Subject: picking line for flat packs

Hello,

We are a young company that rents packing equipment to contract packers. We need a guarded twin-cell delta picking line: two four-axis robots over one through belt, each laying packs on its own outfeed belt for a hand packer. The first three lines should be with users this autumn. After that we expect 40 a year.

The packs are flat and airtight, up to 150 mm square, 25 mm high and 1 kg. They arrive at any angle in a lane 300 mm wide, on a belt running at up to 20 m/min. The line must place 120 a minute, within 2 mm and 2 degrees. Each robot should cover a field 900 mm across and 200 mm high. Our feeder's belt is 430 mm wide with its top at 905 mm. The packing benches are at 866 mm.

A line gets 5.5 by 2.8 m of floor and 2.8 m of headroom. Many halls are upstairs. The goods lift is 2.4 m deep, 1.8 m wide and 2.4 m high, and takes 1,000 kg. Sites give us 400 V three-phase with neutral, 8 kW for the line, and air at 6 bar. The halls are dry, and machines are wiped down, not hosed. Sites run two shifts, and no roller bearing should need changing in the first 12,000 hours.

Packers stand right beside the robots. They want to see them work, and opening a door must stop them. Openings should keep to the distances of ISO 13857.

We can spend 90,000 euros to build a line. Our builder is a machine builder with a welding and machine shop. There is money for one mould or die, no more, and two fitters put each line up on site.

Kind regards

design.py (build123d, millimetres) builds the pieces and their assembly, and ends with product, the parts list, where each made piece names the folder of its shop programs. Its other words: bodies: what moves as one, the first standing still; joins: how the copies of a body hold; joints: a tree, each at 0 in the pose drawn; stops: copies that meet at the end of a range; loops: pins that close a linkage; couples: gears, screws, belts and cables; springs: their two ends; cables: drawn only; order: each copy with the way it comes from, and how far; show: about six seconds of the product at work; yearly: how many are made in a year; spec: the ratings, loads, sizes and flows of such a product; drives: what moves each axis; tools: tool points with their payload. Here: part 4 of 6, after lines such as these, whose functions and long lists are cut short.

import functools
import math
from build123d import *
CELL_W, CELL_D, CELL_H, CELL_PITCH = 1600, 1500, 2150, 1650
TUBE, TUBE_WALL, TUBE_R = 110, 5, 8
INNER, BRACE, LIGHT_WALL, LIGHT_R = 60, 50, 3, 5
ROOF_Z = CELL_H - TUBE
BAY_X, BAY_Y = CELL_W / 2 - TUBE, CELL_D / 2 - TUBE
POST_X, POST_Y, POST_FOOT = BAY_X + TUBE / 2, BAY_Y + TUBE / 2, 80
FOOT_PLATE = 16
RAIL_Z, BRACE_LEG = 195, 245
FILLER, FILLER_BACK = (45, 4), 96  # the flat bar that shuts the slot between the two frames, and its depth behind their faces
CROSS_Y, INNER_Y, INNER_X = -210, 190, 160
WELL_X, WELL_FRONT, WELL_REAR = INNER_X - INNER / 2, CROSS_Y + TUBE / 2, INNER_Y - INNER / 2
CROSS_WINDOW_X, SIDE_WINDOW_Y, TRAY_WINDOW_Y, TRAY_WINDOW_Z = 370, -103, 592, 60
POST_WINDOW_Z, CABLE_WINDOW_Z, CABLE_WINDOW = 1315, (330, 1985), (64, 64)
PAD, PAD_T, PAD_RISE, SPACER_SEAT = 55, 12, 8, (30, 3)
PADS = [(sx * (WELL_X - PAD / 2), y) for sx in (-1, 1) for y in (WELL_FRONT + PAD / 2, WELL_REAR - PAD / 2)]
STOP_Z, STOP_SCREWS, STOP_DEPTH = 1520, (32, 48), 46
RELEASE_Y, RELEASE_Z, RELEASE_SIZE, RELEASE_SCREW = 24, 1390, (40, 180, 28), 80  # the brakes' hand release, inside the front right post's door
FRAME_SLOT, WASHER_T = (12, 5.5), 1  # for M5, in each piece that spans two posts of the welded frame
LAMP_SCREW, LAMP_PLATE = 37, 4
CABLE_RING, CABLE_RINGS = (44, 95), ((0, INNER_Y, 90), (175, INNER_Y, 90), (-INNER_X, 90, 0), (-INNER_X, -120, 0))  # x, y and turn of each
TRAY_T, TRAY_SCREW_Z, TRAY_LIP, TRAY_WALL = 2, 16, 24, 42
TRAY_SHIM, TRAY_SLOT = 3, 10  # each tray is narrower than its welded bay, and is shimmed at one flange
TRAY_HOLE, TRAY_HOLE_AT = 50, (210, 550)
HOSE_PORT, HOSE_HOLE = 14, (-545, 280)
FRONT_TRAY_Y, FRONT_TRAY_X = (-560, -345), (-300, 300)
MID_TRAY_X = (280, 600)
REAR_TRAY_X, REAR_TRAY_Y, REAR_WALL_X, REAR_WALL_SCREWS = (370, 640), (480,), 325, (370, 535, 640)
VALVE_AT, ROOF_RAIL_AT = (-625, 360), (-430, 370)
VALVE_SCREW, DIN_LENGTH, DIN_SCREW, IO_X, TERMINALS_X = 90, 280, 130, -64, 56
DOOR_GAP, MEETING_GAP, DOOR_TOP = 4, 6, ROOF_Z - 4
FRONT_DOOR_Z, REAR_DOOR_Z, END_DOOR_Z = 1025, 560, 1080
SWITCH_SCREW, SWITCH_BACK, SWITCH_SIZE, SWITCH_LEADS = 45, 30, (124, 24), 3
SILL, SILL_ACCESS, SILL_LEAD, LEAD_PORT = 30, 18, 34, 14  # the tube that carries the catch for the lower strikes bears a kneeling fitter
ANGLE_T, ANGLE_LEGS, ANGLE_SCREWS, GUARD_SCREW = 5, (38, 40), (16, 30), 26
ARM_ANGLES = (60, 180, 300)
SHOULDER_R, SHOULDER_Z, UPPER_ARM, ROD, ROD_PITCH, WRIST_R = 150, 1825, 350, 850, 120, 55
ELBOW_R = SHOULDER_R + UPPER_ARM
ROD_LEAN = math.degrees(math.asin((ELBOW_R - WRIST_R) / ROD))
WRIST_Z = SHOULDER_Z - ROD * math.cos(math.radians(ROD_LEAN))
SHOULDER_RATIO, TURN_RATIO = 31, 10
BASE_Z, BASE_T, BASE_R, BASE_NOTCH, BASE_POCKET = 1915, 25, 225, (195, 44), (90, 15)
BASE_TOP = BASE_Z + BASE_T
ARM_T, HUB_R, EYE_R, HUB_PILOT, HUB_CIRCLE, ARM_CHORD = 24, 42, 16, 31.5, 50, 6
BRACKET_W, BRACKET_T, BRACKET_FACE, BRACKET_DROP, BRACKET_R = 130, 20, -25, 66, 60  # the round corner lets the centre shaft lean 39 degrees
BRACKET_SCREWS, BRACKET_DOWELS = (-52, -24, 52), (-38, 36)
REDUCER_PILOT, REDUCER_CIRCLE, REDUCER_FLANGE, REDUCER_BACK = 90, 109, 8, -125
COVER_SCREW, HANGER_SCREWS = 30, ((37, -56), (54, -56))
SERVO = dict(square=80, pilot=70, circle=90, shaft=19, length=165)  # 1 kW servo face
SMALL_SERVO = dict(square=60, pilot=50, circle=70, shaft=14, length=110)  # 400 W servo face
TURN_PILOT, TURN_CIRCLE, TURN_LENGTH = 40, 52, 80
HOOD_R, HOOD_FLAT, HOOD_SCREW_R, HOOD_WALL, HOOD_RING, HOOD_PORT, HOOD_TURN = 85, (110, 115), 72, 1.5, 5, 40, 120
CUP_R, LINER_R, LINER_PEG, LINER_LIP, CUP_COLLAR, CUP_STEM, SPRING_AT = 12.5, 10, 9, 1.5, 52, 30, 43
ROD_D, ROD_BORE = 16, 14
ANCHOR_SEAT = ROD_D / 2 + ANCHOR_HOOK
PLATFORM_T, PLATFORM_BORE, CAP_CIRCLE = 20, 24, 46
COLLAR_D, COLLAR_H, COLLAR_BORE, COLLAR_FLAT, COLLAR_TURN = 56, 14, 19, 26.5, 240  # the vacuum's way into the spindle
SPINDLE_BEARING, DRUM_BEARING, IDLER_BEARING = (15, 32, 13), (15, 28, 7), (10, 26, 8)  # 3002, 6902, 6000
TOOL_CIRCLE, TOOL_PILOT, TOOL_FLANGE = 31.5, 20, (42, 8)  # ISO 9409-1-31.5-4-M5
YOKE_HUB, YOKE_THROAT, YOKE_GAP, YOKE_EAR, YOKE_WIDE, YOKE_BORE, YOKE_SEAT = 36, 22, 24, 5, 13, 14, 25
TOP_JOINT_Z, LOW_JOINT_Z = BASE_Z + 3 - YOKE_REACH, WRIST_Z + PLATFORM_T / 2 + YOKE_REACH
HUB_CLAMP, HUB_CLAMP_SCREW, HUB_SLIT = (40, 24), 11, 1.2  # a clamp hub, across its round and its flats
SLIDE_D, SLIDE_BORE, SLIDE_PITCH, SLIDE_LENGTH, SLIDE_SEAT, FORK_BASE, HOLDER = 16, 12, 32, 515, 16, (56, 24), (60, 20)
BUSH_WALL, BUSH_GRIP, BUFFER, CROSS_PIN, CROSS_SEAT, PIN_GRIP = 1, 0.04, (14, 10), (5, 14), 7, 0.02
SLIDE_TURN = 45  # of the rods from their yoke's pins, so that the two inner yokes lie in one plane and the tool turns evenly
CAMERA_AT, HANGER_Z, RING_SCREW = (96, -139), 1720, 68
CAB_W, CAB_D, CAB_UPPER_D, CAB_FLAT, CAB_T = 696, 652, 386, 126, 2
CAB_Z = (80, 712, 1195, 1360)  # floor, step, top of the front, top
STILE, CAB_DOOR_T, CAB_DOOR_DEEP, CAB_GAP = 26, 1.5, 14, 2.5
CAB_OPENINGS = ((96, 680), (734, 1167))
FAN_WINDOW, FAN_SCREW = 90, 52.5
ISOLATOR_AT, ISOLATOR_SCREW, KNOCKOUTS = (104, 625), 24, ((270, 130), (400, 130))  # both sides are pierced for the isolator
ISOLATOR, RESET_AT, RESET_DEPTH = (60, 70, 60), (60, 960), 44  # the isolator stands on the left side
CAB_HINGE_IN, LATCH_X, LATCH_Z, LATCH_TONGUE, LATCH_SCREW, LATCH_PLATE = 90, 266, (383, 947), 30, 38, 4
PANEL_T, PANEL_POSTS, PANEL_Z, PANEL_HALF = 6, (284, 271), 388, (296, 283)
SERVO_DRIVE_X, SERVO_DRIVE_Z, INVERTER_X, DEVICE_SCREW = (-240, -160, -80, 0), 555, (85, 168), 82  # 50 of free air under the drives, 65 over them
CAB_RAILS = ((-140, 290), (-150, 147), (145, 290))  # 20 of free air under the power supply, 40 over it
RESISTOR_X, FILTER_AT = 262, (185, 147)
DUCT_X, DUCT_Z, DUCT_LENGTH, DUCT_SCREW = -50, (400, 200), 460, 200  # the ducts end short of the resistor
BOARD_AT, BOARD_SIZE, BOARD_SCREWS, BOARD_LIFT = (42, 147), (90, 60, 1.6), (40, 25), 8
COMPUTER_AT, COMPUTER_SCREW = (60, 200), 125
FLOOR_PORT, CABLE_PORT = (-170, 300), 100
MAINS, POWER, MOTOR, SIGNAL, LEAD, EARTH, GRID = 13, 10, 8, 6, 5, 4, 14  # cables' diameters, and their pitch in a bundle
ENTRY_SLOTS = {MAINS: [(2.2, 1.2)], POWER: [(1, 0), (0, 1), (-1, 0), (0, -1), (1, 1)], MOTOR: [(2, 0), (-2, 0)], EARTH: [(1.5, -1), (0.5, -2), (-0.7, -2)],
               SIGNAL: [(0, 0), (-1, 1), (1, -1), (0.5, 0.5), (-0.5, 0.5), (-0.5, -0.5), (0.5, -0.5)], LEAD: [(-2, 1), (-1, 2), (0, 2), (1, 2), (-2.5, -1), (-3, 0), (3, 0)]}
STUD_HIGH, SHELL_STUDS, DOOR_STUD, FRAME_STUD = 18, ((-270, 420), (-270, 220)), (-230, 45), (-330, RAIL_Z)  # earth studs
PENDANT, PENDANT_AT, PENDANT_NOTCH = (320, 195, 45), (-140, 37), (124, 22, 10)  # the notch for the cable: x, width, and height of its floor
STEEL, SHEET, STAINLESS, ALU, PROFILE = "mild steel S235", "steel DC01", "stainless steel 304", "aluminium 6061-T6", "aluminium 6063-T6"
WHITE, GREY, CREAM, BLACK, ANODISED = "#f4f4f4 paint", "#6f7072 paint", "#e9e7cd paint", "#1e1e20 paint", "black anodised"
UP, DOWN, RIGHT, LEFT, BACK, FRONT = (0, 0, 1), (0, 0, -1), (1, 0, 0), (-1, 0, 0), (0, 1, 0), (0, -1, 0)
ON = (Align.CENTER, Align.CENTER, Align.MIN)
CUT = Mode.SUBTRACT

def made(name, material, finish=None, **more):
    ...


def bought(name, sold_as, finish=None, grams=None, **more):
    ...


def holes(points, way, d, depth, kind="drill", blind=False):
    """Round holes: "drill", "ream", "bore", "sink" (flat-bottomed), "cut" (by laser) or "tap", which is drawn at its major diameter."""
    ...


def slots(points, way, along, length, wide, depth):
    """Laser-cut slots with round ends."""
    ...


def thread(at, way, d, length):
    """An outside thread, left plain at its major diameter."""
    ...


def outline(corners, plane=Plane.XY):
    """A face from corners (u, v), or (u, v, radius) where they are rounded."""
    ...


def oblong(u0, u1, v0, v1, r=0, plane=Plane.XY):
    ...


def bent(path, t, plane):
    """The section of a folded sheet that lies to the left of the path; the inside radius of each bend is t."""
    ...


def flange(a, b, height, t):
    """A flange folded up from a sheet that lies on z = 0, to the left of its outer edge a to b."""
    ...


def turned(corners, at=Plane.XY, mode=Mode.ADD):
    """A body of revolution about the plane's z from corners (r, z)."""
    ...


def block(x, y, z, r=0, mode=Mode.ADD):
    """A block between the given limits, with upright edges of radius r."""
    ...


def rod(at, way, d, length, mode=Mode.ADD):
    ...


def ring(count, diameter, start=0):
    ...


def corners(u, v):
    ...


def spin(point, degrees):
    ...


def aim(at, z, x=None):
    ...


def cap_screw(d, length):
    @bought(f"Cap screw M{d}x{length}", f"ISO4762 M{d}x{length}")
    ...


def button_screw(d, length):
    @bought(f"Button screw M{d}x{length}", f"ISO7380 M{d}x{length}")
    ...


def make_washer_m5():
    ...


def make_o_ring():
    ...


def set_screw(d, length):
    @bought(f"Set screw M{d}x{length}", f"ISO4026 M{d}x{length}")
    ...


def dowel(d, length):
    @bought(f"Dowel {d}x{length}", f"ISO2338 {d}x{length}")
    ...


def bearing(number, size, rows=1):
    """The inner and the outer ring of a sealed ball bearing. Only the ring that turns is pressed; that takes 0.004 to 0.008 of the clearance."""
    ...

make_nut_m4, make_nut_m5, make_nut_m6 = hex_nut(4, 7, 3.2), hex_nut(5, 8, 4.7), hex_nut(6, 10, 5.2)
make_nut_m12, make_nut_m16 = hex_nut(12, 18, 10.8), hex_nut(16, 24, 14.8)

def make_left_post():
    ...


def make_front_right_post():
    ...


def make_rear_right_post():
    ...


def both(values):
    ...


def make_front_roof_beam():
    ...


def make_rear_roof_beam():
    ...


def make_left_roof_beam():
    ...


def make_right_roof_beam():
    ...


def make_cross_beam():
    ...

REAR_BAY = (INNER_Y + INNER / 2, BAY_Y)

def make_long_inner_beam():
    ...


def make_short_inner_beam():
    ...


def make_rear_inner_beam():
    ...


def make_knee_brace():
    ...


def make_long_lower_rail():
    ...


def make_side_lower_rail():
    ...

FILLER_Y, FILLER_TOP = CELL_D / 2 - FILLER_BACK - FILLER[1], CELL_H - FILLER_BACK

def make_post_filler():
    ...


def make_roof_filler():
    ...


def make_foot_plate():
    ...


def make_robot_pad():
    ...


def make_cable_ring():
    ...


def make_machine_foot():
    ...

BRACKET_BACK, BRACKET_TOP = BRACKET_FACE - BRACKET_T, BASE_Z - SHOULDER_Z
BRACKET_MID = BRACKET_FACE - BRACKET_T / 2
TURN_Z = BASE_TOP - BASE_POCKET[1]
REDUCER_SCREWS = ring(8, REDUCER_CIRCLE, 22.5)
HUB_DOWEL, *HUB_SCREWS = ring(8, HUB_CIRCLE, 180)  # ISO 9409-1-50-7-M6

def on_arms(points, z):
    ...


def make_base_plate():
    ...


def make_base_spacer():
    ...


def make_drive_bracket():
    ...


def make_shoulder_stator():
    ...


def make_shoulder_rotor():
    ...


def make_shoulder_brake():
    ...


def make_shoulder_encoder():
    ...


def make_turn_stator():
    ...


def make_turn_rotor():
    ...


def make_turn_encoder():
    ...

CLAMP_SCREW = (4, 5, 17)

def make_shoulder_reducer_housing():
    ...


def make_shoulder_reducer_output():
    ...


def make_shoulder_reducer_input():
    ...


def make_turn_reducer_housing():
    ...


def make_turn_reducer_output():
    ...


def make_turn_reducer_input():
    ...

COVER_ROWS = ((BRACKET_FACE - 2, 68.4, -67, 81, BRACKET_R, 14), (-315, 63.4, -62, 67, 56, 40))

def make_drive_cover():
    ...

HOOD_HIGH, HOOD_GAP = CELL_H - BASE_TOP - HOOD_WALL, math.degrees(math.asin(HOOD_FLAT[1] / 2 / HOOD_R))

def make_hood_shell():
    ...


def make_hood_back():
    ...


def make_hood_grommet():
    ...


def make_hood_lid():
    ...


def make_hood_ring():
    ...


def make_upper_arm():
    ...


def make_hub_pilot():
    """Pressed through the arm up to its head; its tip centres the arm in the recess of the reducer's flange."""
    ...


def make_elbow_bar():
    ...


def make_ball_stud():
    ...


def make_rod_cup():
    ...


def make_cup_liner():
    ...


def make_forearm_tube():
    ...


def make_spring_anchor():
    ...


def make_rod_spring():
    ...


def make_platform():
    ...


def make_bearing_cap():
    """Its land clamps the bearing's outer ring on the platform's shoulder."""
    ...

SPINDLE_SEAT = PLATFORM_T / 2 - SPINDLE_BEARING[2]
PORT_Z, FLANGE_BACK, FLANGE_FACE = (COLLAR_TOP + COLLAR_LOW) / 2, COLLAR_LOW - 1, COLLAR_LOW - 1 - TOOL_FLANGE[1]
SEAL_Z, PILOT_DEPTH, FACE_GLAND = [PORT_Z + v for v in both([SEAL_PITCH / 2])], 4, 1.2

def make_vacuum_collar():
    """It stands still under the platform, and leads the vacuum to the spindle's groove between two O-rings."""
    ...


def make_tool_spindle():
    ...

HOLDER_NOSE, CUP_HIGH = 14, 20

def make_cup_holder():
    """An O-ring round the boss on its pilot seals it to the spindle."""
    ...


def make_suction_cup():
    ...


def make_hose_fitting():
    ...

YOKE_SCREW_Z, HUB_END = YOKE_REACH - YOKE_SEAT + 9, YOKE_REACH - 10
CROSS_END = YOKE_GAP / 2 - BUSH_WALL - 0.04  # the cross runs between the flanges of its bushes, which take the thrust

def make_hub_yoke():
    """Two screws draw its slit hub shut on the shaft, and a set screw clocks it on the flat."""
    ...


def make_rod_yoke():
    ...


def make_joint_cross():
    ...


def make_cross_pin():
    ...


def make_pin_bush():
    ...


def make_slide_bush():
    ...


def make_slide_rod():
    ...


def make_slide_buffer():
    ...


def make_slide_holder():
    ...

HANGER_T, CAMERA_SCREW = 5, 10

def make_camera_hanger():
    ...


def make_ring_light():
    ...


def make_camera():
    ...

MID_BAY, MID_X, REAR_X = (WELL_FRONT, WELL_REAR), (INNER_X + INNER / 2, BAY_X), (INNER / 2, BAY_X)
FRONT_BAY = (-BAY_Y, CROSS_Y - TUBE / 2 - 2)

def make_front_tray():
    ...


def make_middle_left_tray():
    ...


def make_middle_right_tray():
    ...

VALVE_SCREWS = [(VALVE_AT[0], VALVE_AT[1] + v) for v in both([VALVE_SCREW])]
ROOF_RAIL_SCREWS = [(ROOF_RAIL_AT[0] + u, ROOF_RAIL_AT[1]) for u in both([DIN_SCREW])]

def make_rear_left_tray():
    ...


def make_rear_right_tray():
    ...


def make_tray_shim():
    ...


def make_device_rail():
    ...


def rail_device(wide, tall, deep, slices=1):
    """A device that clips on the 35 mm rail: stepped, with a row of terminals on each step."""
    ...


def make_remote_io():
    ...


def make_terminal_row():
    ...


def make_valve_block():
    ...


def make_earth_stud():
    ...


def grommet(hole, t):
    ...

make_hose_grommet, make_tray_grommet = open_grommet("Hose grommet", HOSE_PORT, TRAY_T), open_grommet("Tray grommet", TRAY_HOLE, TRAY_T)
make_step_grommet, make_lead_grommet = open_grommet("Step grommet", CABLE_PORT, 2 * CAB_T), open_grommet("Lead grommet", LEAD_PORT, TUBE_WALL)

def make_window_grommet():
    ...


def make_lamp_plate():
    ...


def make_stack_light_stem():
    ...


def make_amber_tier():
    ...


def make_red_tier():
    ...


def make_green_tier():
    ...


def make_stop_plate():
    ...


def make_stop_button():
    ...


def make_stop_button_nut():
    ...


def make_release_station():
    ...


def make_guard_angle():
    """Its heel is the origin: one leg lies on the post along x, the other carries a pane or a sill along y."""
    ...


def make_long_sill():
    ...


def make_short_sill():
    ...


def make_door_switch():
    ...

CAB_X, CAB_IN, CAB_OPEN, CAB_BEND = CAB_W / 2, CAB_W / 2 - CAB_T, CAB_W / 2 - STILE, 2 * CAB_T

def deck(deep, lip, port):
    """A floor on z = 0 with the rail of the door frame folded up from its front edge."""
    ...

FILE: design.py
COMPUTER_SCREWS = [(COMPUTER_AT[0] + u, COMPUTER_AT[1]) for u in both([COMPUTER_SCREW])]


@made("Cabinet step", SHEET, GREY)
def make_cabinet_step():
    with BuildPart() as part:  # it is fitted upside down
        deck(CAB_D, CAB_Z[1] - CAB_OPENINGS[0][1], (-FLOOR_PORT[0], FLOOR_PORT[1]))
        holes([(-x, y, 0) for x, y in COMPUTER_SCREWS], UP, 4.5, CAB_T, "cut")
    return part.part


@made("Upper floor", SHEET, GREY)
def make_upper_floor():
    with BuildPart() as part:
        deck(CAB_UPPER_D, CAB_OPENINGS[1][0] - CAB_Z[1], FLOOR_PORT)
        holes([(x, y, 0) for x, y in COMPUTER_SCREWS], UP, 4.5, CAB_T, "cut")
    return part.part


PANEL_FIXINGS = [(x, PANEL_Z + z) for x, z in corners(*PANEL_POSTS)]


@made("Cabinet back", SHEET, GREY)
def make_cabinet_back():
    with BuildPart() as part:
        block(both([CAB_IN]), CAB_Z[:2], (0, CAB_T))
    return part.part


@made("Cabinet hood", SHEET, GREY)
def make_cabinet_hood():
    path = [(CAB_UPPER_D, CAB_Z[1]), (CAB_UPPER_D, CAB_Z[3]), (CAB_UPPER_D - CAB_FLAT, CAB_Z[3]), (0, CAB_Z[2]), (0, CAB_OPENINGS[1][1])]
    with BuildPart() as part:
        extrude(bent(path, CAB_T, Plane.YZ), CAB_IN, both=True)
    return part.part


@made("Pendant tray", SHEET, GREY)
def make_pendant_tray():
    (wide, deep, high), t = PENDANT, CAB_T
    x = wide / 2
    with BuildPart() as part:
        block(both([x - 2 * t]), (2 * t, deep), (0, t))
        flange((4 * t - x, 0), (x - 4 * t, 0), high, t)
        slots([(PENDANT_NOTCH[0], 0, high)], BACK, UP, 2 * (high - PENDANT_NOTCH[2]), PENDANT_NOTCH[1], t)
        flange((x, 4 * t), (x, deep), high, t)
        flange((-x, deep), (-x, 4 * t), high, t)
        extrude(outline([(0.6 * deep, high), (deep, 12), (deep, high)], Plane.YZ), wide, both=True, mode=CUT)
    return part.part


def keyhole(x, y, t):
    """The latch goes in through it with its tongue down."""
    block((x - 8.25, x + 8.25), (y - LATCH_TONGUE - 1, y + 8.25), (0, t), 4, CUT)


def cabinet_door(k):
    """A folded pan, drawn face down with y upward."""
    (low, high), x, t = CAB_OPENINGS[k], CAB_OPEN - CAB_GAP, CAB_DOOR_T
    edge = [(-x, low + CAB_GAP), (x, low + CAB_GAP), (x, high - CAB_GAP), (-x, high - CAB_GAP)]
    with BuildPart() as part:
        block(both([x - 2 * t]), (edge[0][1] + 2 * t, edge[2][1] - 2 * t), (0, t))
        for a, b in zip(edge, edge[1:] + edge[:1]):
            step = (Vector(*b) - Vector(*a)).normalized() * (2 * t)
            flange(tuple(Vector(*a) + step), tuple(Vector(*b) - step), CAB_DOOR_DEEP, t)
        keyhole(-LATCH_X, LATCH_Z[k], t)
        holes([(-LATCH_X, LATCH_Z[k] + v, 0) for v in both([LATCH_SCREW])], UP, 3.4, t, "cut")
    return part.part


@made("Lower door", SHEET, CREAM)
def make_lower_door():
    return cabinet_door(0)


@made("Upper door", SHEET, CREAM)
def make_upper_door():
    return cabinet_door(1)


@made("Latch plate", STEEL, CREAM)
def make_latch_plate():
    with BuildPart() as part:
        block((-15, 15), both([LATCH_SCREW + 7]), (0, LATCH_PLATE), 4)
        keyhole(0, 0, LATCH_PLATE)
        holes([(0, v, 0) for v in both([LATCH_SCREW])], UP, 3, LATCH_PLATE, "tap")
    return part.part


@made("Latch keeper", SHEET, GREY)
def make_latch_keeper():
    with BuildPart() as part:
        extrude(bent([(LATCH_X + LATCH_TONGUE - 9, CAB_DOOR_DEEP), (CAB_IN, CAB_DOOR_DEEP), (CAB_IN, CAB_DOOR_DEEP + 26)], CAB_T, Plane.XY), 20, both=True)
    return part.part


CABINET_HINGE, CABINET_LATCH = "concealed weld-on gooseneck hinge with pull-out pin and 90 degree stop", "quarter-turn cabinet latch with detent and key lock"
CAB_PIVOT, NECK_R, NECK_HALF = (-CAB_OPEN - 12, 7), (19, 23), 15  # behind the stile


@bought("Cabinet hinge pin", CABINET_HINGE, GREY, 45, material=STEEL)
def make_cabinet_hinge_pin():
    stile = CAB_T - CAB_PIVOT[1]
    with BuildPart() as part:
        for s in (-1, 1):
            block((-8, 10), (stile, 4), (s * (NECK_HALF + 0.05), s * (NECK_HALF + 10)), 1)
        block((5, 10), (stile, -2), both([NECK_HALF + 1]))  # the stop
        rod((0, 0, -NECK_HALF - 1), UP, 4.9, 2 * NECK_HALF + 2)
    return part.part


@bought("Cabinet hinge neck", CABINET_HINGE, GREY, 60, material=STEEL)
def make_cabinet_hinge_neck():
    skin, z = CAB_DOOR_T - CAB_PIVOT[1], both([NECK_HALF])
    with BuildPart() as part:
        revolve(oblong(*NECK_R, *z, 0, Plane.XZ), Axis.Z, 90)
        block((-2, 2), (0, NECK_R[1]), z)
        block(NECK_R, (skin, 0), z)
        block((NECK_R[0], 45), (skin, skin + 3), z)
        rod((0, 0, z[0]), UP, 9, 2 * NECK_HALF)
        rod((0, 0, z[0]), UP, 5, 2 * NECK_HALF, CUT)
    return part.part


@bought("Latch housing", CABINET_LATCH, "black plastic", 40)
def make_latch_housing():
    """Drawn on the door's face, with the outside toward +z."""
    with BuildPart() as part:
        block((-11, 11), both([LATCH_SCREW + 5]), (0, 8), 4)
        rod((0, 0, 0), DOWN, 16, 10)
        rod((0, 0, 8), DOWN, 8.1, 18, CUT)
        holes([(0, y, 0) for y in both([LATCH_SCREW])], UP, 3.4, 8)
        holes([(0, y, 8) for y in both([LATCH_SCREW])], DOWN, 6.2, 3.5, "sink")
    return part.part


@bought("Latch cam", CABINET_LATCH, "black plastic", 25)
def make_latch_cam():
    behind = -CAB_DOOR_DEEP - CAB_T - 0.2  # room for the powder coat on door and keeper
    with BuildPart() as part:
        block((-5, 5), (-24, 24), (8.05, 16), 3)
        block((-0.75, 0.75), (-3.5, 3.5), (11, 16), mode=CUT)  # keyway
        rod((0, 0, 9), DOWN, 8, 20)
        block((-7.5, LATCH_TONGUE), (-7.5, 7.5), (behind - 3, behind), 4)
        for s in (-1, 1):  # ramps on the tongue draw the door in
            extrude(outline([(s * 2.5, behind), (s * 7.5, behind), (s * 7.5, behind - 1.8)], Plane.YZ.offset(8)), LATCH_TONGUE, mode=CUT)
        rod((0, 0, -10.05), DOWN, 14, -behind - 10)
    return part.part


# The switches in the left side are drawn on its outer face, with the outside toward +z.
@bought("Isolator", "three-pole isolator 25 A 400 V for wall mounting, with shrouded terminals", "#55565a plastic", 170)
def make_isolator():
    wide, high, deep = ISOLATOR
    with BuildPart() as part:
        block(both([wide / 2]), both([high / 2]), (-CAB_T - deep, -CAB_T), 3)
        block((-3.05, 3.05), (-3.05, 3.05), (-20, 0), mode=CUT)
        holes([(x, y, -CAB_T) for x, y in corners(ISOLATOR_SCREW, ISOLATOR_SCREW)], DOWN, 4, 10, "tap")
    return part.part


@bought("Isolator handle", "padlockable red rotary handle 64 for an isolator", "#b5121f plastic", 70)
def make_isolator_handle():
    with BuildPart() as part:
        block((-32, 32), (-32, 32), (0, 4), 4)
        turned([(0, 4), (25, 4), (25, 14, 2), (0, 14)])
        block((-6, 6), (-24, 24), (14, 32), 4)
        rod((-6, 14, 23), RIGHT, 8, 12, CUT)  # for the padlock
        block((-3, 3), (-3, 3), (-18, 0))
        holes([(x, y, 0) for x, y in corners(ISOLATOR_SCREW, ISOLATOR_SCREW)], UP, 4.5, 4)
    return part.part


@bought("Reset button", "push button 22 mm, one make contact, 24 V 3 A", "#55565a plastic", 35)
def make_reset_button():
    with BuildPart() as part:
        turned([(0, -RESET_DEPTH), (10, -RESET_DEPTH), (10, -14), (11, -13), (11, 0), (15, 0), (15, 10, 2), (11, 10), (11, 8), (0, 8)])
        thread((0, 0, -13), UP, 22, 13)
    return part.part


@bought("Caster", "swivel caster 60 with brake, M12 stem, 60 kg", "#1c1c1e plastic", 330)
def make_caster():
    with BuildPart() as part:
        rod((-20, 18, 30), RIGHT, 60, 40)
        extrude(outline([(-22, CAB_Z[0] - 6), (-22, 62), (8, 20, 8), (32, 22, 8), (24, CAB_Z[0] - 6)], Plane.YZ), 23, both=True)
        block((-14, 14), (20, 62), (62, 66), 3)  # brake pedal
        turned([(0, CAB_Z[0] - 6), (24, CAB_Z[0] - 6), (24, CAB_Z[0]), (6, CAB_Z[0]), (6, CAB_Z[0] + 18), (0, CAB_Z[0] + 18)])
        thread((0, 0, CAB_Z[0] + 18), DOWN, 12, 18)
    return part.part


def fan_frame(deep):
    block((-60, 60), (-60, 60), (0, deep), 6)
    holes([(x, y, 0) for x, y in corners(FAN_SCREW, FAN_SCREW)], UP, 4, 9, "tap")


@bought("Cabinet fan", "fan 120 x 25 with finger guard, 24 V 4 W", "#1c1c1e plastic", 170)
def make_cabinet_fan():
    with BuildPart() as part:
        fan_frame(25)
        for r in (24, 35, 46):
            turned([(r, 0), (r + 8, 0), (r + 8, 25), (r, 25)], mode=CUT)
        for a in (45, 135):
            extrude(oblong(-56, 56, -2, 2, 0, Plane.XY.rotated((0, 0, a))), 25)
    return part.part


@bought("Air filter", "inlet filter 120 with mat", "#2f3022 plastic", 60)
def make_air_filter():
    with BuildPart() as part:
        fan_frame(14)
        block((-46, 46), (-46, 46), (0, 8), 2, CUT)
    return part.part


@bought("Cable entry", f"split rubber cable entry for a {CABLE_PORT} hole, which grips each cable", "black rubber", 90, material="rubber EPDM")
def make_cable_entry():
    with BuildPart() as part:
        grommet(CABLE_PORT, CAB_T)
        rod((0, 0, -2), UP, CABLE_PORT - 4, CAB_T + 8)
        for d, slots in ENTRY_SLOTS.items():
            holes([(u * GRID, v * GRID, -2) for u, v in slots], UP, d, CAB_T + 8)
    return part.part


# Devices on the mounting panel; x and y lie in the panel, z points to the door.
DEVICE_X = (*SERVO_DRIVE_X, *INVERTER_X, RESISTOR_X)
BOARD_POSTS = [(BOARD_AT[0] + u, BOARD_AT[1] + v) for u, v in corners(*BOARD_SCREWS)]


def device_screws(x):
    return [(x, SERVO_DRIVE_Z + v) for v in both([DEVICE_SCREW])]


def row_screws(at, half):
    return [(at[0] + u, at[1]) for u in both([half])]


@made("Mounting panel", ALU)
def make_mounting_panel():
    tapped = [p for x in DEVICE_X for p in device_screws(x)] + [p for at in CAB_RAILS for p in row_screws(at, DIN_SCREW)]
    tapped += [p for z in DUCT_Z for p in row_screws((DUCT_X, z), DUCT_SCREW)] + row_screws(FILTER_AT, DEVICE_SCREW)
    with BuildPart() as part:
        block(both(PANEL_HALF[:1]), [PANEL_Z + v for v in both(PANEL_HALF[1:])], (0, PANEL_T), 4)
        holes([(x, z, 0) for x, z in PANEL_FIXINGS], UP, 6, PANEL_T, "cut")
        holes([(x, z, PANEL_T) for x, z in tapped], DOWN, 4, PANEL_T, "tap")
        holes([(x, z, PANEL_T) for x, z in BOARD_POSTS], DOWN, 3, PANEL_T, "tap")
    return part.part


def panel_device(wide, deep, fins=0, plugs=0, controls=()):
    with BuildPart() as part:
        block(both([wide / 2]), both([DEVICE_SCREW + 8]), (0, 3), 3)
        block(both([wide / 2]), both([DEVICE_SCREW - 8]), (3, deep), 3)
        for k in range(fins):
            block((6 * k - wide / 2 + 5, 6 * k - wide / 2 + 8), both([DEVICE_SCREW]), (8, 50), mode=CUT)
        for k in range(plugs):
            block((-12, 12), (36 * k - 66, 36 * k - 38), (deep, deep + 14), 2)
        for k in controls:  # brake output, safe torque off, 24 V and quick stop
            block((14, 32), (30 * k - 56, 30 * k - 40), (deep, deep + 14), 2)
        holes([(0, y, 0) for y in both([DEVICE_SCREW])], UP, 4.5, 3)
    return part.part


@bought("Servo drive", "EtherCAT servo drive 1 kW, three-phase 400 V, 2.9 A, 9 A peak, with 24 V control supply, quick-stop input, safe torque off and brake output", "#2b2b2d plastic", 1600)
def make_servo_drive():
    return panel_device(66, 160, 3, 4, (0, 1, 2, 3))


@bought("Belt inverter", "EtherCAT frequency inverter 0.4 kW, three-phase 400 V, with 24 V control supply, quick-stop input and safe torque off", "#3a3a3c plastic", 900)
def make_belt_inverter():
    return panel_device(68, 118, 3, 3, (1, 2, 3))


@bought("Braking resistor", "braking resistor 100 ohm 200 W with thermal switch", "aluminium", 550)
def make_braking_resistor():
    return panel_device(50, 30)


@bought("Mains filter", "three-phase mains filter 400 V 16 A", "zinc steel", 800)
def make_mains_filter():
    return panel_device(50, 70)


@bought("Wiring duct", f"slotted wiring duct 30 x 60, cut to {DUCT_LENGTH}", "#8d8e90 plastic", 155, material="PVC")
def make_wiring_duct():
    with BuildPart() as part:
        block(both([DUCT_LENGTH / 2]), (-15, 15), (0, 60))
        block(both([DUCT_LENGTH / 2]), (-13, 13), (2, 60), mode=CUT)
        with Locations((0, 0, 12)), GridLocations(40, 1, DUCT_LENGTH // 40, 1):
            Box(10, 30, 48, align=ON, mode=CUT)
        holes([(x, 0, 0) for x in both([DUCT_SCREW])], UP, 4.5, 2)
    return part.part


@bought("Power supply", "rail power supply 230 V to 24 V 20 A", "aluminium", 900)
def make_power_supply():
    return rail_device(62, 110, 120)


@bought("Motion controller", "robot motion controller with two EtherCAT ports, encoder input, stop input and Ethernet switch, 24 V 20 W", "#2b2b2d plastic", 650)
def make_motion_controller():
    return rail_device(110, 100, 100, 2)


@bought("Safety relay", "two-channel safety relay 24 V with contact block: three instant and five delayed contacts 6 A, delay 0.15 s, feedback loop, manual reset and a two-channel safe link to a second relay", "#e0c020 plastic", 420)
def make_safety_relay():
    return rail_device(68, 100, 114, 3)


@bought("Circuit protector", "electronic circuit breaker 24 V, eight channels of 1 to 6 A, with 0 V terminals", "#8d8e90 plastic", 260)
def make_circuit_protector():
    return rail_device(42, 90, 110, 4)


@bought("Breaker row", "circuit breakers, three-pole 16 A and one-pole 6 A, with neutral and earth terminals, 400 V", "white plastic", 800)
def make_breaker_row():
    return rail_device(144, 86, 74, 8)


@bought("Contactor", "safety contactor 18 A 400 V with mirror contact, coil 24 V", "#55565a plastic", 450)
def make_contactor():
    return rail_device(45, 80, 92)


@bought("Vision computer", "fanless vision computer with three camera ports, 24 V 60 W", "#2b2b2d paint", 3000)
def make_vision_computer():
    with BuildPart() as part:
        block(both([COMPUTER_SCREW + 10]), (-90, 90), (0, 3), 3)
        block(both([COMPUTER_SCREW - 12]), (-90, 90), (3, 80), 3)
        with Locations((0, 0, 66)), GridLocations(20, 1, 10, 1):
            Box(10, 180, 14, align=ON, mode=CUT)
        holes([(x, 0, 0) for x in both([COMPUTER_SCREW])], UP, 4.5, 3)
    return part.part


# ------------------------------------------------------------------ Putting it together
PLACES, BODIES, JOINS = {}, {"frame": []}, []
JOINTS, STOPS, LOOPS, COUPLES, SPRINGS, DRIVES, TOOLS, CABLES = [], [], [], [], [], [], [], []


class Bench:
    """A place of assembly with its own coordinates. It notes where each copy goes, on which body, and the way it comes in."""

    def __init__(self, at=Location(), body="frame", steps=None, name=None):
        self.at, self.body, self.steps, self.name = at, body, [] if steps is None else steps, name

    def moved(self, by=Location(), body=None):
        return Bench(self.at * by, body or self.body, self.steps, self.name)

    def aside(self, name, by=Location(), body=None):
        """A sub-assembly that is built on a bench of its own."""
        return Bench(self.at * by, body or self.body, [], name)

    def point(self, p):
        return [round(v, 4) for v in (self.at * Pos(*p)).position]

    def points(self, *spots):
        return [self.point(p) for p in spots]

    def way(self, v):
        return [round(c, 6) for c in (self.at * Pos(*v)).position - self.at.position]

    def copy(self, make, at, body=None):
        PLACES.setdefault(make.title, []).append(self.at * (at if isinstance(at, Location) else Pos(*at)))
        name = f"{make.title}-{len(PLACES[make.title])}"
        BODIES.setdefault(body or self.body, []).append(name)
        return name

    def step(self, names, way=None, travel=60, **how):
        if isinstance(way, list):
            how["path"] = [self.way(move) for move in way]
        elif way:
            how.update({"from": self.way(way), "travel": travel})
        self.steps.append({"put": list(names), **how})

    def put(self, make, at=(0, 0, 0), way=None, travel=60, body=None, **joins):
        """Puts one copy; weld=, press=, glue= or clamp= name what it is joined to."""
        name = self.copy(make, at, body)
        self.step([name], way, travel)
        for how, others in joins.items():
            JOINS.extend([name, other, how] for other in ([others] if isinstance(others, str) else others))
        return name

    def unit(self, parts, at, way=None, travel=60):
        """Puts the parts of a bought unit in one step: (piece, body) each."""
        names = [self.copy(make, at, body) for make, body in parts]
        self.step(names, way, travel)
        return names

    def screws(self, make, points, way, travel=45, body=None, then=None):
        names = [self.copy(make, aim(p, way), body) for p in points]
        self.step(names, [tuple(Vector(way) * travel), then] if then else way, travel)

    def washed(self, make, points, way, travel=45):
        """Screws M5 in slots, each on a washer."""
        self.screws(make_washer_m5, points, way, travel)
        self.screws(make, [Vector(p) + Vector(way) * WASHER_T for p in points], way, travel)

    def fit(self, group, way=None, travel=60):
        self.steps.append({"group": group.name, "steps": group.steps})
        self.step(["@" + group.name], way, travel)

    def joint(self, name, kind, on, moves, at, axis, **more):
        JOINTS.append({"name": name, "type": kind, "on": on, "moves": moves, "at": self.point(at), "axis": self.way(axis), **more})


def stand_on(bench, make, nut, x, y, under, travel):
    """A levelling foot, screwed in from below and locked by its nut against the plate."""
    foot = bench.aside(f"{make.title} {len(PLACES.get(make.title, [])) + 1}".lower())
    foot.put(make, (x, y, 0))
    foot.put(nut, aim((x, y, under), DOWN), UP, 120)
    bench.fit(foot, DOWN, travel)

def weld_frame(cell, tag):
    """The tubes are MIG welded in a jig and powder coated; then the grommets and feet go in."""
    bench = cell.aside(f"frame {tag}")
    put, z = bench.put, ROOF_Z + TUBE / 2
    front = put(make_front_roof_beam, (0, -POST_Y, z))
    left = put(make_left_roof_beam, Location((-POST_X, 0, z), -90), LEFT, 150, weld=front)
    rear = put(make_rear_roof_beam, Location((0, POST_Y, z), 180), BACK, 150, weld=left)
    right = put(make_right_roof_beam, Location((POST_X, 0, z), 90), RIGHT, 150, weld=[front, rear])
    cross = put(make_cross_beam, (0, CROSS_Y, z), UP, 150, weld=[left, right])
    z = ROOF_Z + INNER / 2
    long = put(make_long_inner_beam, (0, INNER_Y, z), UP, 150, weld=[left, right])
    short = {s: put(make_short_inner_beam, Location((s * INNER_X, (WELL_FRONT + WELL_REAR) / 2, z), 90), UP, 150, weld=[cross, long]) for s in (-1, 1)}
    put(make_rear_inner_beam, Location((0, sum(REAR_BAY) / 2, z), 90), UP, 150, weld=[long, rear])
    for x, y in PADS:
        put(make_robot_pad, (x, y, ROOF_Z + PAD_RISE), DOWN, 60, weld=[short[math.copysign(1, x)], long if y > 0 else cross])
    for x, y, turn in CABLE_RINGS:
        put(make_cable_ring, Location((x, y, ROOF_Z), turn), DOWN, 60, weld=long if turn else short[-1])
    posts = {}
    for sx, sy, make, turn in ((-1, -1, make_left_post, 0), (-1, 1, make_left_post, -90), (1, -1, make_front_right_post, 0), (1, 1, make_rear_right_post, 0)):
        beams = [front if sy < 0 else rear, left if sx < 0 else right]
        posts[sx, sy] = put(make, Location((sx * POST_X, sy * POST_Y, 0), turn), DOWN, 100, weld=beams)
        put(make_foot_plate, (sx * POST_X, sy * POST_Y, POST_FOOT - FOOT_PLATE), DOWN, weld=posts[sx, sy])
        inset = BRACE_LEG / 2 - BRACE / 2 * math.sqrt(0.5)
        for beam, inward in zip(beams, (Vector(-sx, 0, 0), Vector(0, -sy, 0))):
            middle = Vector(sx * POST_X, sy * POST_Y, ROOF_Z - inset) + inward * (TUBE / 2 + inset)
            along, corner = inward + Vector(UP), Vector(UP) - inward
            put(make_knee_brace, aim(middle, along.cross(corner), along), tuple(-corner.normalized()), 100, weld=[beam, posts[sx, sy]])
    for s in (-1, 1):
        rail = put(make_long_lower_rail, Location((0, s * POST_Y, RAIL_Z), 90 + 90 * s), (0, s, 0), 150, weld=[posts[-1, s], posts[1, s]])
        put(make_side_lower_rail, Location((s * POST_X, 0, RAIL_Z), 90 * s), (s, 0, 0), 150, weld=[posts[s, -1], posts[s, 1]])
    if tag == "A":  # three stitch-welded bars shut the slot to the next frame: in front, behind and above
        x = (CELL_W + FILLER[0]) / 2
        put(make_roof_filler, aim((x, -FILLER_Y, FILLER_TOP - FILLER[1] / 2), BACK, RIGHT), RIGHT, weld=right)
        for s in (-1, 1):
            put(make_post_filler, (x, s * (FILLER_Y + FILLER[1] / 2), POST_FOOT), RIGHT, weld=posts[1, s])
    put(make_earth_stud, aim((FRAME_STUD[0], BAY_Y, FRAME_STUD[1]), FRONT), FRONT, weld=rail)
    for y, z, edge in (*[(POST_Y, z, posts[-1, 1]) for z in CABLE_WINDOW_Z], (TRAY_WINDOW_Y, ROOF_Z + TRAY_WINDOW_Z, left)):
        put(make_window_grommet, aim((-BAY_X - TUBE_WALL, y, z), RIGHT, BACK), RIGHT, 12, snap=edge)
    for at, out, s in (((-BAY_X, -POST_Y, FRONT_DOOR_Z), RIGHT, -1), ((-POST_X, -BAY_Y, END_DOOR_Z), BACK, -1), ((BAY_X, POST_Y, REAR_DOOR_Z), LEFT, 1)):
        put(make_lead_grommet, aim(Vector(at) - Vector(out) * TUBE_WALL, out), out, 12, snap=posts[s, s])
    for x, y in corners(POST_X, POST_Y):
        stand_on(bench, make_machine_foot, make_nut_m16, x, y, POST_FOOT - FOOT_PLATE, 120)
    cell.fit(bench, UP, 2300)


def clamp_shaft(bench, hub, shaft, servo):
    bench.screws(cap_screw(4, 16), [(servo["shaft"] / 2 + CLAMP_SCREW[0], *CLAMP_SCREW[1:])], BACK, 60)
    JOINS.append([hub, shaft, "clamp"])


def build_shoulder(base, tag, n, angle):
    """Bracket, reducer, servo, cover and upper arm of one shoulder."""
    arm, rotor, joint = f"arm {tag}{n}", f"rotor {tag}{n}", f"shoulder {tag}{n}"
    drive = base.aside(f"drive {tag}{n}", Rot(0, 0, angle) * Pos(SHOULDER_R, 0, SHOULDER_Z))
    axis = aim((0, REDUCER_BACK, 0), BACK, RIGHT)
    upright = aim((0, REDUCER_BACK, 0), BACK, LEFT)
    bracket = drive.put(make_drive_bracket)
    for x in BRACKET_DOWELS:
        drive.put(dowel(6, 24), (x, BRACKET_MID, BRACKET_TOP - 10), UP, press=bracket)
    _, output, sun = drive.unit([(make_shoulder_reducer_housing, None), (make_shoulder_reducer_output, arm), (make_shoulder_reducer_input, rotor)], axis, FRONT)
    drive.screws(cap_screw(5, 20), [(x, BRACKET_BACK - REDUCER_FLANGE, z) for x, z in REDUCER_SCREWS], FRONT, 100)
    stator, shaft, *_ = drive.unit([(make_shoulder_stator, None), (make_shoulder_rotor, rotor), (make_shoulder_brake, None), (make_shoulder_encoder, None)], upright, FRONT)
    clamp_shaft(drive.moved(axis, rotor), sun, shaft, SERVO)
    drive.screws(cap_screw(5, 20), [(x, REDUCER_BACK - 8, z) for x, z in ring(4, SERVO["circle"], 45)], FRONT, 190)
    drive.put(make_drive_cover, way=FRONT, travel=280)
    for s in (-1, 1):
        drive.screws(button_screw(4, 12), [(s * (COVER_ROWS[0][1] - 0.07), BRACKET_MID, COVER_SCREW)], (s, 0, 0))
    if angle == ARM_ANGLES[-1]:
        hung, (x, y), low = drive.aside(f"camera {tag}"), CAMERA_AT, HANGER_Z - SHOULDER_Z
        hung.put(make_camera_hanger)
        hung.put(make_ring_light, (x, y, low), DOWN)
        hung.screws(button_screw(4, 12), [(x, y + v, low + HANGER_T) for v in both([RING_SCREW])], UP)
        hung.put(make_camera, (x, y, low), DOWN, 80)
        hung.screws(button_screw(3, 10), [(x, y + v, low + HANGER_T) for v in both([CAMERA_SCREW])], UP)
        drive.fit(hung, DOWN, 100)
        drive.screws(button_screw(5, 16), [(x, BRACKET_FACE + HANGER_T, z) for x, z in HANGER_SCREWS], BACK)
    drive.put(dowel(6, 16), aim((HUB_DOWEL[0], -ARM_T / 2 - 8, 0), BACK), BACK, body=arm, press=output)
    link = drive.aside(f"upper arm {tag}{n}", body=arm)
    lever = link.put(make_upper_arm)
    link.put(make_hub_pilot, aim((0, -ARM_T / 2, 0), BACK), BACK, press=lever)
    link.put(make_elbow_bar, aim((UPPER_ARM, 0, 0), BACK), BACK, press=lever)
    for s in (-1, 1):
        link.put(make_ball_stud, aim((UPPER_ARM, s * ROD_PITCH / 2, 0), (0, -s, 0)), (0, s, 0))
    drive.fit(link, BACK)
    drive.screws(cap_screw(6, 35), [(x, ARM_T / 2, z) for x, z in HUB_SCREWS], BACK, body=arm)
    base.fit(drive, DOWN, 100)
    base.screws(cap_screw(8, 40), [spin((SHOULDER_R + x, BRACKET_MID, BASE_TOP), angle) for x in BRACKET_SCREWS], UP)
    # The controller keeps the tool in a cylinder 1000 across and 250 high. That takes -35 to 82 of each shoulder, 36 of the balls,
    # 39 of the shaft's joints and 617 to 1001 of its length; it allows no shoulder its whole range while the other two stay level.
    drive.joint(joint, "hinge", "frame", arm, (0, 0, 0), BACK, range=[-40, 90])
    drive.joint(f"motor {tag}{n}", "hinge", "frame", rotor, (0, REDUCER_BACK, 0), BACK)
    COUPLES.append({"follows": f"motor {tag}{n}", "drive": joint, "ratio": SHOULDER_RATIO, "between": [sun, output], "unit": True})
    DRIVES.append({"joint": joint, "by": [stator, shaft], "rated": 93, "peak": 250, "speed": 580, "brake": True})


def bushed_yoke(bench, make):
    yoke = bench.put(make)
    for s in (-1, 1):
        bench.put(make_pin_bush, aim((0, s * YOKE_GAP / 2, 0), (0, s, 0)), [(0, -s * (YOKE_EAR + 1), 0), (0, 0, -30)], press=yoke)
    return yoke


def clamp_hub(bench, hub, shaft):
    bench.screws(set_screw(5, 6), [(HUB_CLAMP[1] / 2, 0, YOKE_SCREW_Z)], RIGHT)
    bench.screws(cap_screw(4, 20), [(HUB_CLAMP[1] / 2, y, YOKE_SCREW_Z) for y in both([HUB_CLAMP_SCREW])], RIGHT)
    JOINS.append([hub, shaft, "clamp"])


def cross_pins(bench, ways, cross, body):
    for way in ways:
        bench.put(make_cross_pin, aim(Vector(way) * (CROSS_END - CROSS_SEAT), way), way, 25, body=body, press=cross)


def build_centre_shaft(cell, tag):
    """Two pairs of rods that slide past each other, with a universal joint and a clamp hub at each end; all is built on the bench.
    The rods are bonded into yokes and holders while they lie in each other's bushes, so that they take the bushes' pitch. Gives the two hubs."""
    shaft = cell.aside(f"centre shaft {tag}")
    halves = [shaft.moved(aim((0, 0, TOP_JOINT_Z), DOWN, BACK), f"upper shaft {tag}"), shaft.moved(aim((0, 0, LOW_JOINT_Z), UP, BACK), f"lower shaft {tag}")]
    base = YOKE_THROAT + FORK_BASE[1]
    root = base - SLIDE_SEAT
    far, holders, buffers, bushes, hubs = root + SLIDE_LENGTH - HOLDER[1], [], [], [], []
    upper, lower = halves[0], halves[1].aside(f"lower shaft {tag}")
    for half in (upper, lower):
        yoke = bushed_yoke(half, make_rod_yoke)
        buffers.append(half.put(make_slide_buffer, (0, 0, base), UP, 20))
        half.rods = [half.put(make_slide_rod, spin((0, y, root), SLIDE_TURN), UP, 30, glue=yoke) for y in both([SLIDE_PITCH / 2])]
    for half in (lower, upper):
        holder = half.aside(f"holder of {half.body}", Rot(0, 0, SLIDE_TURN))
        holders.append(holder.put(make_slide_holder, (0, 0, far)))
        bushes += [holder.put(make_slide_bush, (x, 0, far), DOWN, 40, press=holders[-1]) for x in both([SLIDE_PITCH / 2])]
        upper.fit(holder, UP, SLIDE_LENGTH if half is lower else 60)
        JOINS.extend([holders[-1], r, "glue"] for r in half.rods)
    upper.fit(lower, UP, SLIDE_LENGTH + 40)
    for z, out, name, body in ((TOP_JOINT_Z, UP, f"top cross {tag}", f"turn shaft {tag}"), (LOW_JOINT_Z, DOWN, f"low cross {tag}", f"spindle {tag}")):
        end = shaft.moved(aim((0, 0, z), out, RIGHT), body)
        cross = end.put(make_joint_cross, way=UP, body=name)
        cross_pins(end, (LEFT, RIGHT), cross, name)
        hub = end.aside(f"hub of {body}")
        yoke = bushed_yoke(hub, make_hub_yoke)
        end.fit(hub, UP)
        cross_pins(end, (FRONT, BACK), cross, name)
        hubs.append((cell.moved(aim((0, 0, z), out, RIGHT), body), yoke))
    cell.fit(shaft, DOWN)
    length = TOP_JOINT_Z - LOW_JOINT_Z
    shut, out = length - far - HOLDER[1] - base - BUFFER[1], 2 * far - BUSH_WALL - length  # it shuts on both buffers at once
    cell.joint(f"telescope {tag}", "slide", f"upper shaft {tag}", f"lower shaft {tag}", (0, 0, TOP_JOINT_Z - far), DOWN, range=[-shut, out])
    STOPS.extend([{"joint": f"telescope {tag}", "at": -shut, "between": [holders[1], buffers[1]]}, {"joint": f"telescope {tag}", "at": out, "between": [bushes[0], holders[1]]}])
    return hubs


def build_platform(cell, tag):
    head = cell.aside(f"platform {tag}", Pos(0, 0, WRIST_Z), f"platform {tag}")
    spindle, top = head.moved(body=f"spindle {tag}"), PLATFORM_T / 2
    head.put(make_platform)
    inner, _ = head.unit(zip(bearing(3002, SPINDLE_BEARING, 2), (spindle.body, None)), (0, 0, SPINDLE_SEAT), UP)  # the outer ring slides in, and the cap clamps it
    collar = head.moved(Rot(0, 0, COLLAR_TURN))
    collar.put(make_vacuum_collar, way=DOWN)
    collar.put(make_hose_fitting, aim((COLLAR_FLAT, 0, PORT_Z), RIGHT), RIGHT, 30)
    head.put(make_bearing_cap, (0, 0, top), UP)
    head.screws(cap_screw(4, 35), on_arms([(CAP_CIRCLE / 2, 0)], top + 5), UP)
    sealed = spindle.aside(f"spindle with its rings {tag}")
    shaft = sealed.put(make_tool_spindle, press=inner)
    for z in SEAL_Z:
        sealed.put(make_o_ring, (0, 0, z), UP)
    spindle.fit(sealed, DOWN, 70)
    tool = spindle.moved(Pos(0, 0, FLANGE_FACE))
    tool.put(make_o_ring, (0, 0, PILOT_DEPTH - FACE_GLAND / 2), DOWN)
    tool.put(make_cup_holder, way=DOWN)
    tool.screws(button_screw(5, 12), [(x, y, -5) for x, y in ring(4, TOOL_CIRCLE)], DOWN)
    cup = tool.put(make_suction_cup, (0, 0, -HOLDER_NOSE), DOWN)
    TOOLS.append({"on": cup, "at": tool.point((0, 0, -HOLDER_NOSE - CUP_HIGH)), "payload_kg": 1})
    for a in ARM_ANGLES:
        for s in (-1, 1):
            head.moved(Rot(0, 0, a)).put(make_ball_stud, aim((WRIST_R, s * ROD_PITCH / 2, 0), (0, -s, 0)), (0, s, 0), 16)
    cell.fit(head, DOWN)
    return shaft


def build_forearm(cell, tag, n, angle):
    """Two rods with a cup at each end, and the two springs that hold the cups on their balls."""
    pair = cell.moved(Rot(0, 0, angle) * Pos(ELBOW_R, 0, SHOULDER_Z) * Rot(0, ROD_LEAN, 0))
    bodies = {s: f"rod {tag}{n}{side}" for s, side in ((-1, "a"), (1, "b"))}
    for s, body in bodies.items():
        link = pair.aside(body, Pos(0, s * ROD_PITCH / 2, 0) * Rot(0, 0, 90 - 90 * s), body)
        carbon = link.put(make_forearm_tube)
        for end in (link, link.moved(Pos(0, 0, -ROD) * Rot(0, 180, 0))):
            cup = end.put(make_rod_cup, way=UP, glue=carbon)
            end.put(make_cup_liner, aim((0, 0, 0), BACK), FRONT, 25, press=cup)
            end.put(make_spring_anchor, aim((0, -ROD_D / 2, -SPRING_AT), FRONT), FRONT, 25)
        side, top = pair.way((0, 40 * s, 0)), pair.point((0, s * ROD_PITCH / 2, 0))
        cell.fit(link, [side, (0, math.copysign(1000, top[1]), 0)])
        pair.joint(f"elbow {tag}{n}{body[-1]}", "ball", f"arm {tag}{n}", body, (0, s * ROD_PITCH / 2, 0), BACK)
        wrist = (0, s * ROD_PITCH / 2, -ROD)
        if n == 1 and s < 0:
            pair.joint(f"wrist {tag}", "ball", body, f"platform {tag}", wrist, BACK)
        else:
            LOOPS.append({"between": [body, f"platform {tag}"], "at": pair.point(wrist), "axis": pair.way(BACK), "type": "ball"})
    reach = ROD_PITCH / 2 - ANCHOR_SEAT
    for z in (-SPRING_AT, SPRING_AT - ROD):
        spring = pair.put(make_rod_spring, aim((0, -reach, z), BACK), RIGHT, 40, body=bodies[-1])
        SPRINGS.append({"copy": spring, "from": [bodies[-1], pair.point((0, -reach, z))], "to": [bodies[1], pair.point((0, reach, z))]})


def build_robot(cell, tag):
    """Ball studs, set screws and all screws of arms and platform go in with thread locker; the elbow bar with retaining compound."""
    base = cell.aside(f"robot base {tag}")
    turn, rotor = f"turn shaft {tag}", f"rotor {tag}4"
    base.put(make_base_plate, (0, 0, BASE_Z))
    axis = aim((0, 0, TURN_Z + TURN_LENGTH), DOWN, RIGHT)
    _, output, sun = base.unit([(make_turn_reducer_housing, None), (make_turn_reducer_output, turn), (make_turn_reducer_input, rotor)], axis, UP)
    base.screws(cap_screw(5, 20), [(x, y, BASE_Z) for x, y in ring(4, TURN_CIRCLE)], DOWN)
    stator, shaft, _ = base.unit([(make_turn_stator, None), (make_turn_rotor, rotor), (make_turn_encoder, None)], axis * Rot(0, 0, 180), UP)
    clamp_shaft(base.moved(axis, rotor), sun, shaft, SMALL_SERVO)
    base.screws(cap_screw(5, 20), [(x, y, TURN_Z + TURN_LENGTH + 8) for x, y in ring(4, SMALL_SERVO["circle"], 45)], UP, 130)
    for n, angle in enumerate(ARM_ANGLES, 1):
        build_shoulder(base, tag, n, angle)
    hood = base.aside(f"hood {tag}", Location((0, 0, BASE_TOP), HOOD_TURN))
    shell = hood.put(make_hood_shell)
    lid = hood.put(make_hood_lid, (0, 0, HOOD_HIGH), UP, weld=shell)
    hood.put(make_hood_back, way=RIGHT, weld=lid)
    hood.put(make_hood_ring, way=DOWN, weld=shell)
    hood.put(make_hood_grommet, way=DOWN)  # it slides up the notch, and the base plate shuts it in
    base.fit(hood, UP, 220)
    base.screws(cap_screw(4, 30), on_arms([(HOOD_SCREW_R, 0)], BASE_Z), DOWN)
    for x, y in PADS:
        base.put(make_base_spacer, (x, y, BASE_TOP - SPACER_SEAT[1]), UP)
    cell.fit(base, DOWN, 500)
    cell.screws(cap_screw(16, 140), [(x, y, ROOF_Z + PAD_RISE + PAD_T) for x, y in PADS], UP, 160)

    top_hub, low_hub = build_centre_shaft(cell, tag)
    clamp_hub(*top_hub, output)
    clamp_hub(*low_hub, build_platform(cell, tag))
    for n, angle in enumerate(ARM_ANGLES, 1):
        build_forearm(cell, tag, n, angle)

    cell.joint(f"turn {tag}", "hinge", "frame", turn, (0, 0, TURN_Z), UP, range=[-360, 360])
    cell.joint(f"motor {tag}4", "hinge", "frame", rotor, (0, 0, TURN_Z + TURN_LENGTH), UP)
    COUPLES.append({"follows": f"motor {tag}4", "drive": f"turn {tag}", "ratio": TURN_RATIO, "between": [sun, output], "unit": True})
    DRIVES.append({"joint": f"turn {tag}", "by": [stator, shaft], "rated": 7, "peak": 12, "speed": 1800, "brake": False})  # the shaft winds up by 0.25 degrees a N m
    cell.joint(f"top pin {tag}1", "hinge", turn, f"top cross {tag}", (0, 0, TOP_JOINT_Z), BACK)
    cell.joint(f"top pin {tag}2", "hinge", f"top cross {tag}", f"upper shaft {tag}", (0, 0, TOP_JOINT_Z), RIGHT)
    cell.joint(f"low pin {tag}", "hinge", f"lower shaft {tag}", f"low cross {tag}", (0, 0, LOW_JOINT_Z), RIGHT)
    cell.joint(f"tool {tag}", "hinge", f"platform {tag}", f"spindle {tag}", (0, 0, WRIST_Z), UP)
    for y in both([(YOKE_GAP + YOKE_EAR) / 2]):
        LOOPS.append({"between": [f"low cross {tag}", f"spindle {tag}"], "at": cell.point((0, y, LOW_JOINT_Z)), "axis": cell.way(BACK)})


def clip_on(bench, at, devices, screw=6):
    """A device rail, screwed down; its devices, (piece, x) each, snap over its edges."""
    rail = bench.put(make_device_rail, at, UP)
    bench.screws(button_screw(4, screw), [(at[0] + u, at[1], at[2] + 1) for u in both([DIN_SCREW])], UP)
    for make, x in devices:
        bench.put(make, (at[0] + x, *at[1:]), UP, 150, snap=rail)


def fit_roof(cell, tag):
    roof, z = cell.moved(Pos(0, 0, ROOF_Z)), TRAY_SCREW_Z

    def fasten(inward, edge, places, shim=0):
        """Screws through a tray's flange into the beam whose face is at edge."""
        spots = [Vector(edge, u, z) if inward[0] else Vector(u, edge, z) for u in places]
        if shim:
            roof.step([roof.copy(make_tray_shim, aim(p, inward, spin(inward, 90))) for p in spots], UP)
        roof.screws(button_screw(5, 12 if shim else 8), [p + Vector(inward) * (shim + TRAY_T) for p in spots], inward, 20)

    for make in (make_front_tray, make_middle_left_tray, make_middle_right_tray, make_rear_right_tray):
        roof.put(make, way=UP, travel=150)
    loaded = roof.aside(f"terminal tray {tag}")
    sheet = loaded.put(make_rear_left_tray)
    loaded.put(make_hose_grommet, (*HOSE_HOLE, 0), UP, snap=sheet)
    loaded.put(make_tray_grommet, (-TRAY_HOLE_AT[0], TRAY_HOLE_AT[1], 0), UP, snap=sheet)
    top = loaded.moved(Pos(0, 0, TRAY_T))
    clip_on(top, (*ROOF_RAIL_AT, 0), [(make_remote_io, IO_X), (make_terminal_row, TERMINALS_X)], 8)
    loaded.screws(make_nut_m4, [(x, y, 0) for x, y in ROOF_RAIL_SCREWS], DOWN)
    top.put(make_valve_block, (*VALVE_AT, 0), UP)
    loaded.screws(button_screw(4, 8), [(x, y, 0) for x, y in VALVE_SCREWS], DOWN)
    roof.fit(loaded, UP, 150)
    for s in (-1, 1):
        fasten((-s, 0, 0), s * BAY_X, FRONT_TRAY_Y, TRAY_SHIM * (s > 0))
        fasten((s, 0, 0), s * REAR_X[0], REAR_TRAY_Y)
    fasten(BACK, FRONT_BAY[0], FRONT_TRAY_X)
    for bay, front, rear in ((MID_BAY, MID_TRAY_X, MID_TRAY_X), (REAR_BAY, REAR_TRAY_X, REAR_WALL_SCREWS)):
        fasten(FRONT, bay[1], both(rear))
        fasten(BACK, bay[0], both(front), TRAY_SHIM)

    lamp = cell.moved(Pos(POST_X, -POST_Y, CELL_H))
    lamp.put(make_lamp_plate, way=UP)
    lamp.screws(button_screw(4, 10), [(s * LAMP_SCREW, s * LAMP_SCREW, LAMP_PLATE) for s in (-1, 1)], UP)
    lamp.unit([(make, None) for make in (make_stack_light_stem, make_amber_tier, make_red_tier, make_green_tier)], (0, 0, LAMP_PLATE), UP)
    lamp.screws(button_screw(4, 10), [(x, 0, LAMP_PLATE + 5) for x in (-22, 22)], UP, 12)
    stop = cell.moved(aim((POST_X, -CELL_D / 2, STOP_Z), FRONT, RIGHT))
    button = stop.aside(f"stop button {tag}")
    button.put(make_stop_plate)
    button.put(make_stop_button, (0, 0, 2), UP)
    button.put(make_stop_button_nut, (0, 0, -7), DOWN)
    stop.fit(button, UP)
    stop.screws(button_screw(4, 8), [(x, y, 2) for x, y in corners(*STOP_SCREWS)], UP)
    release = cell.moved(aim((BAY_X, RELEASE_Y - POST_Y, RELEASE_Z), LEFT, FRONT))
    release.put(make_release_station, way=UP)
    release.screws(button_screw(4, 10), [(0, y, 4) for y in both([RELEASE_SCREW])], UP)


def door_switch(wall, z, way):
    """A catch with its safety switch, standing out from a face at z."""
    seat = wall.moved(aim((0, SWITCH_BACK, z), -Vector(way), RIGHT if way == DOWN else LEFT))
    switch = seat.put(make_door_switch, way=DOWN)
    seat.screws(cap_screw(4, 30), [(x, 0, -SWITCH_SIZE[1]) for x in both([SWITCH_SCREW])], DOWN)
    return switch


def screw_angle(angle):
    angle.screws(button_screw(5, 10), [(u, ANGLE_T, 0) for u in ANGLE_SCREWS], BACK)


def fit_sill(wall, opening, low, side):
    """A second catch holds and watches the doors' lower corners. Its lead climbs the post on the given side to the upper switch."""
    top = low - DOOR_GAP
    for s in (-1, 1):
        angle = wall.moved(aim((s * opening, SWITCH_BACK, top - SILL), (0, s, 0), DOWN))
        angle.put(make_guard_angle, way=BACK)
        screw_angle(angle)
    wall.put(make_long_sill if opening == BAY_X else make_short_sill, (0, SWITCH_BACK, top - SILL / 2), UP)
    wall.washed(button_screw(5, 10), [(x, SWITCH_BACK, top - SILL + LIGHT_WALL) for x in both([opening - GUARD_SCREW])], UP)
    door_switch(wall, top, UP)
    post, middle, z = side * (opening + 45), TUBE / 2, ROOF_Z + 18
    on_sill = [(side * SWITCH_SIZE[0] / 2, SILL_LEAD, low), (side * (opening - 70), SILL_LEAD, low), (side * (opening - 25), middle, low)]
    lay(LEAD, wall.points(*on_sill, (post, middle, low), (post, middle, z), (side * SWITCH_LEADS, SWITCH_BACK, z), (side * SWITCH_LEADS, SWITCH_BACK, ROOF_Z)))
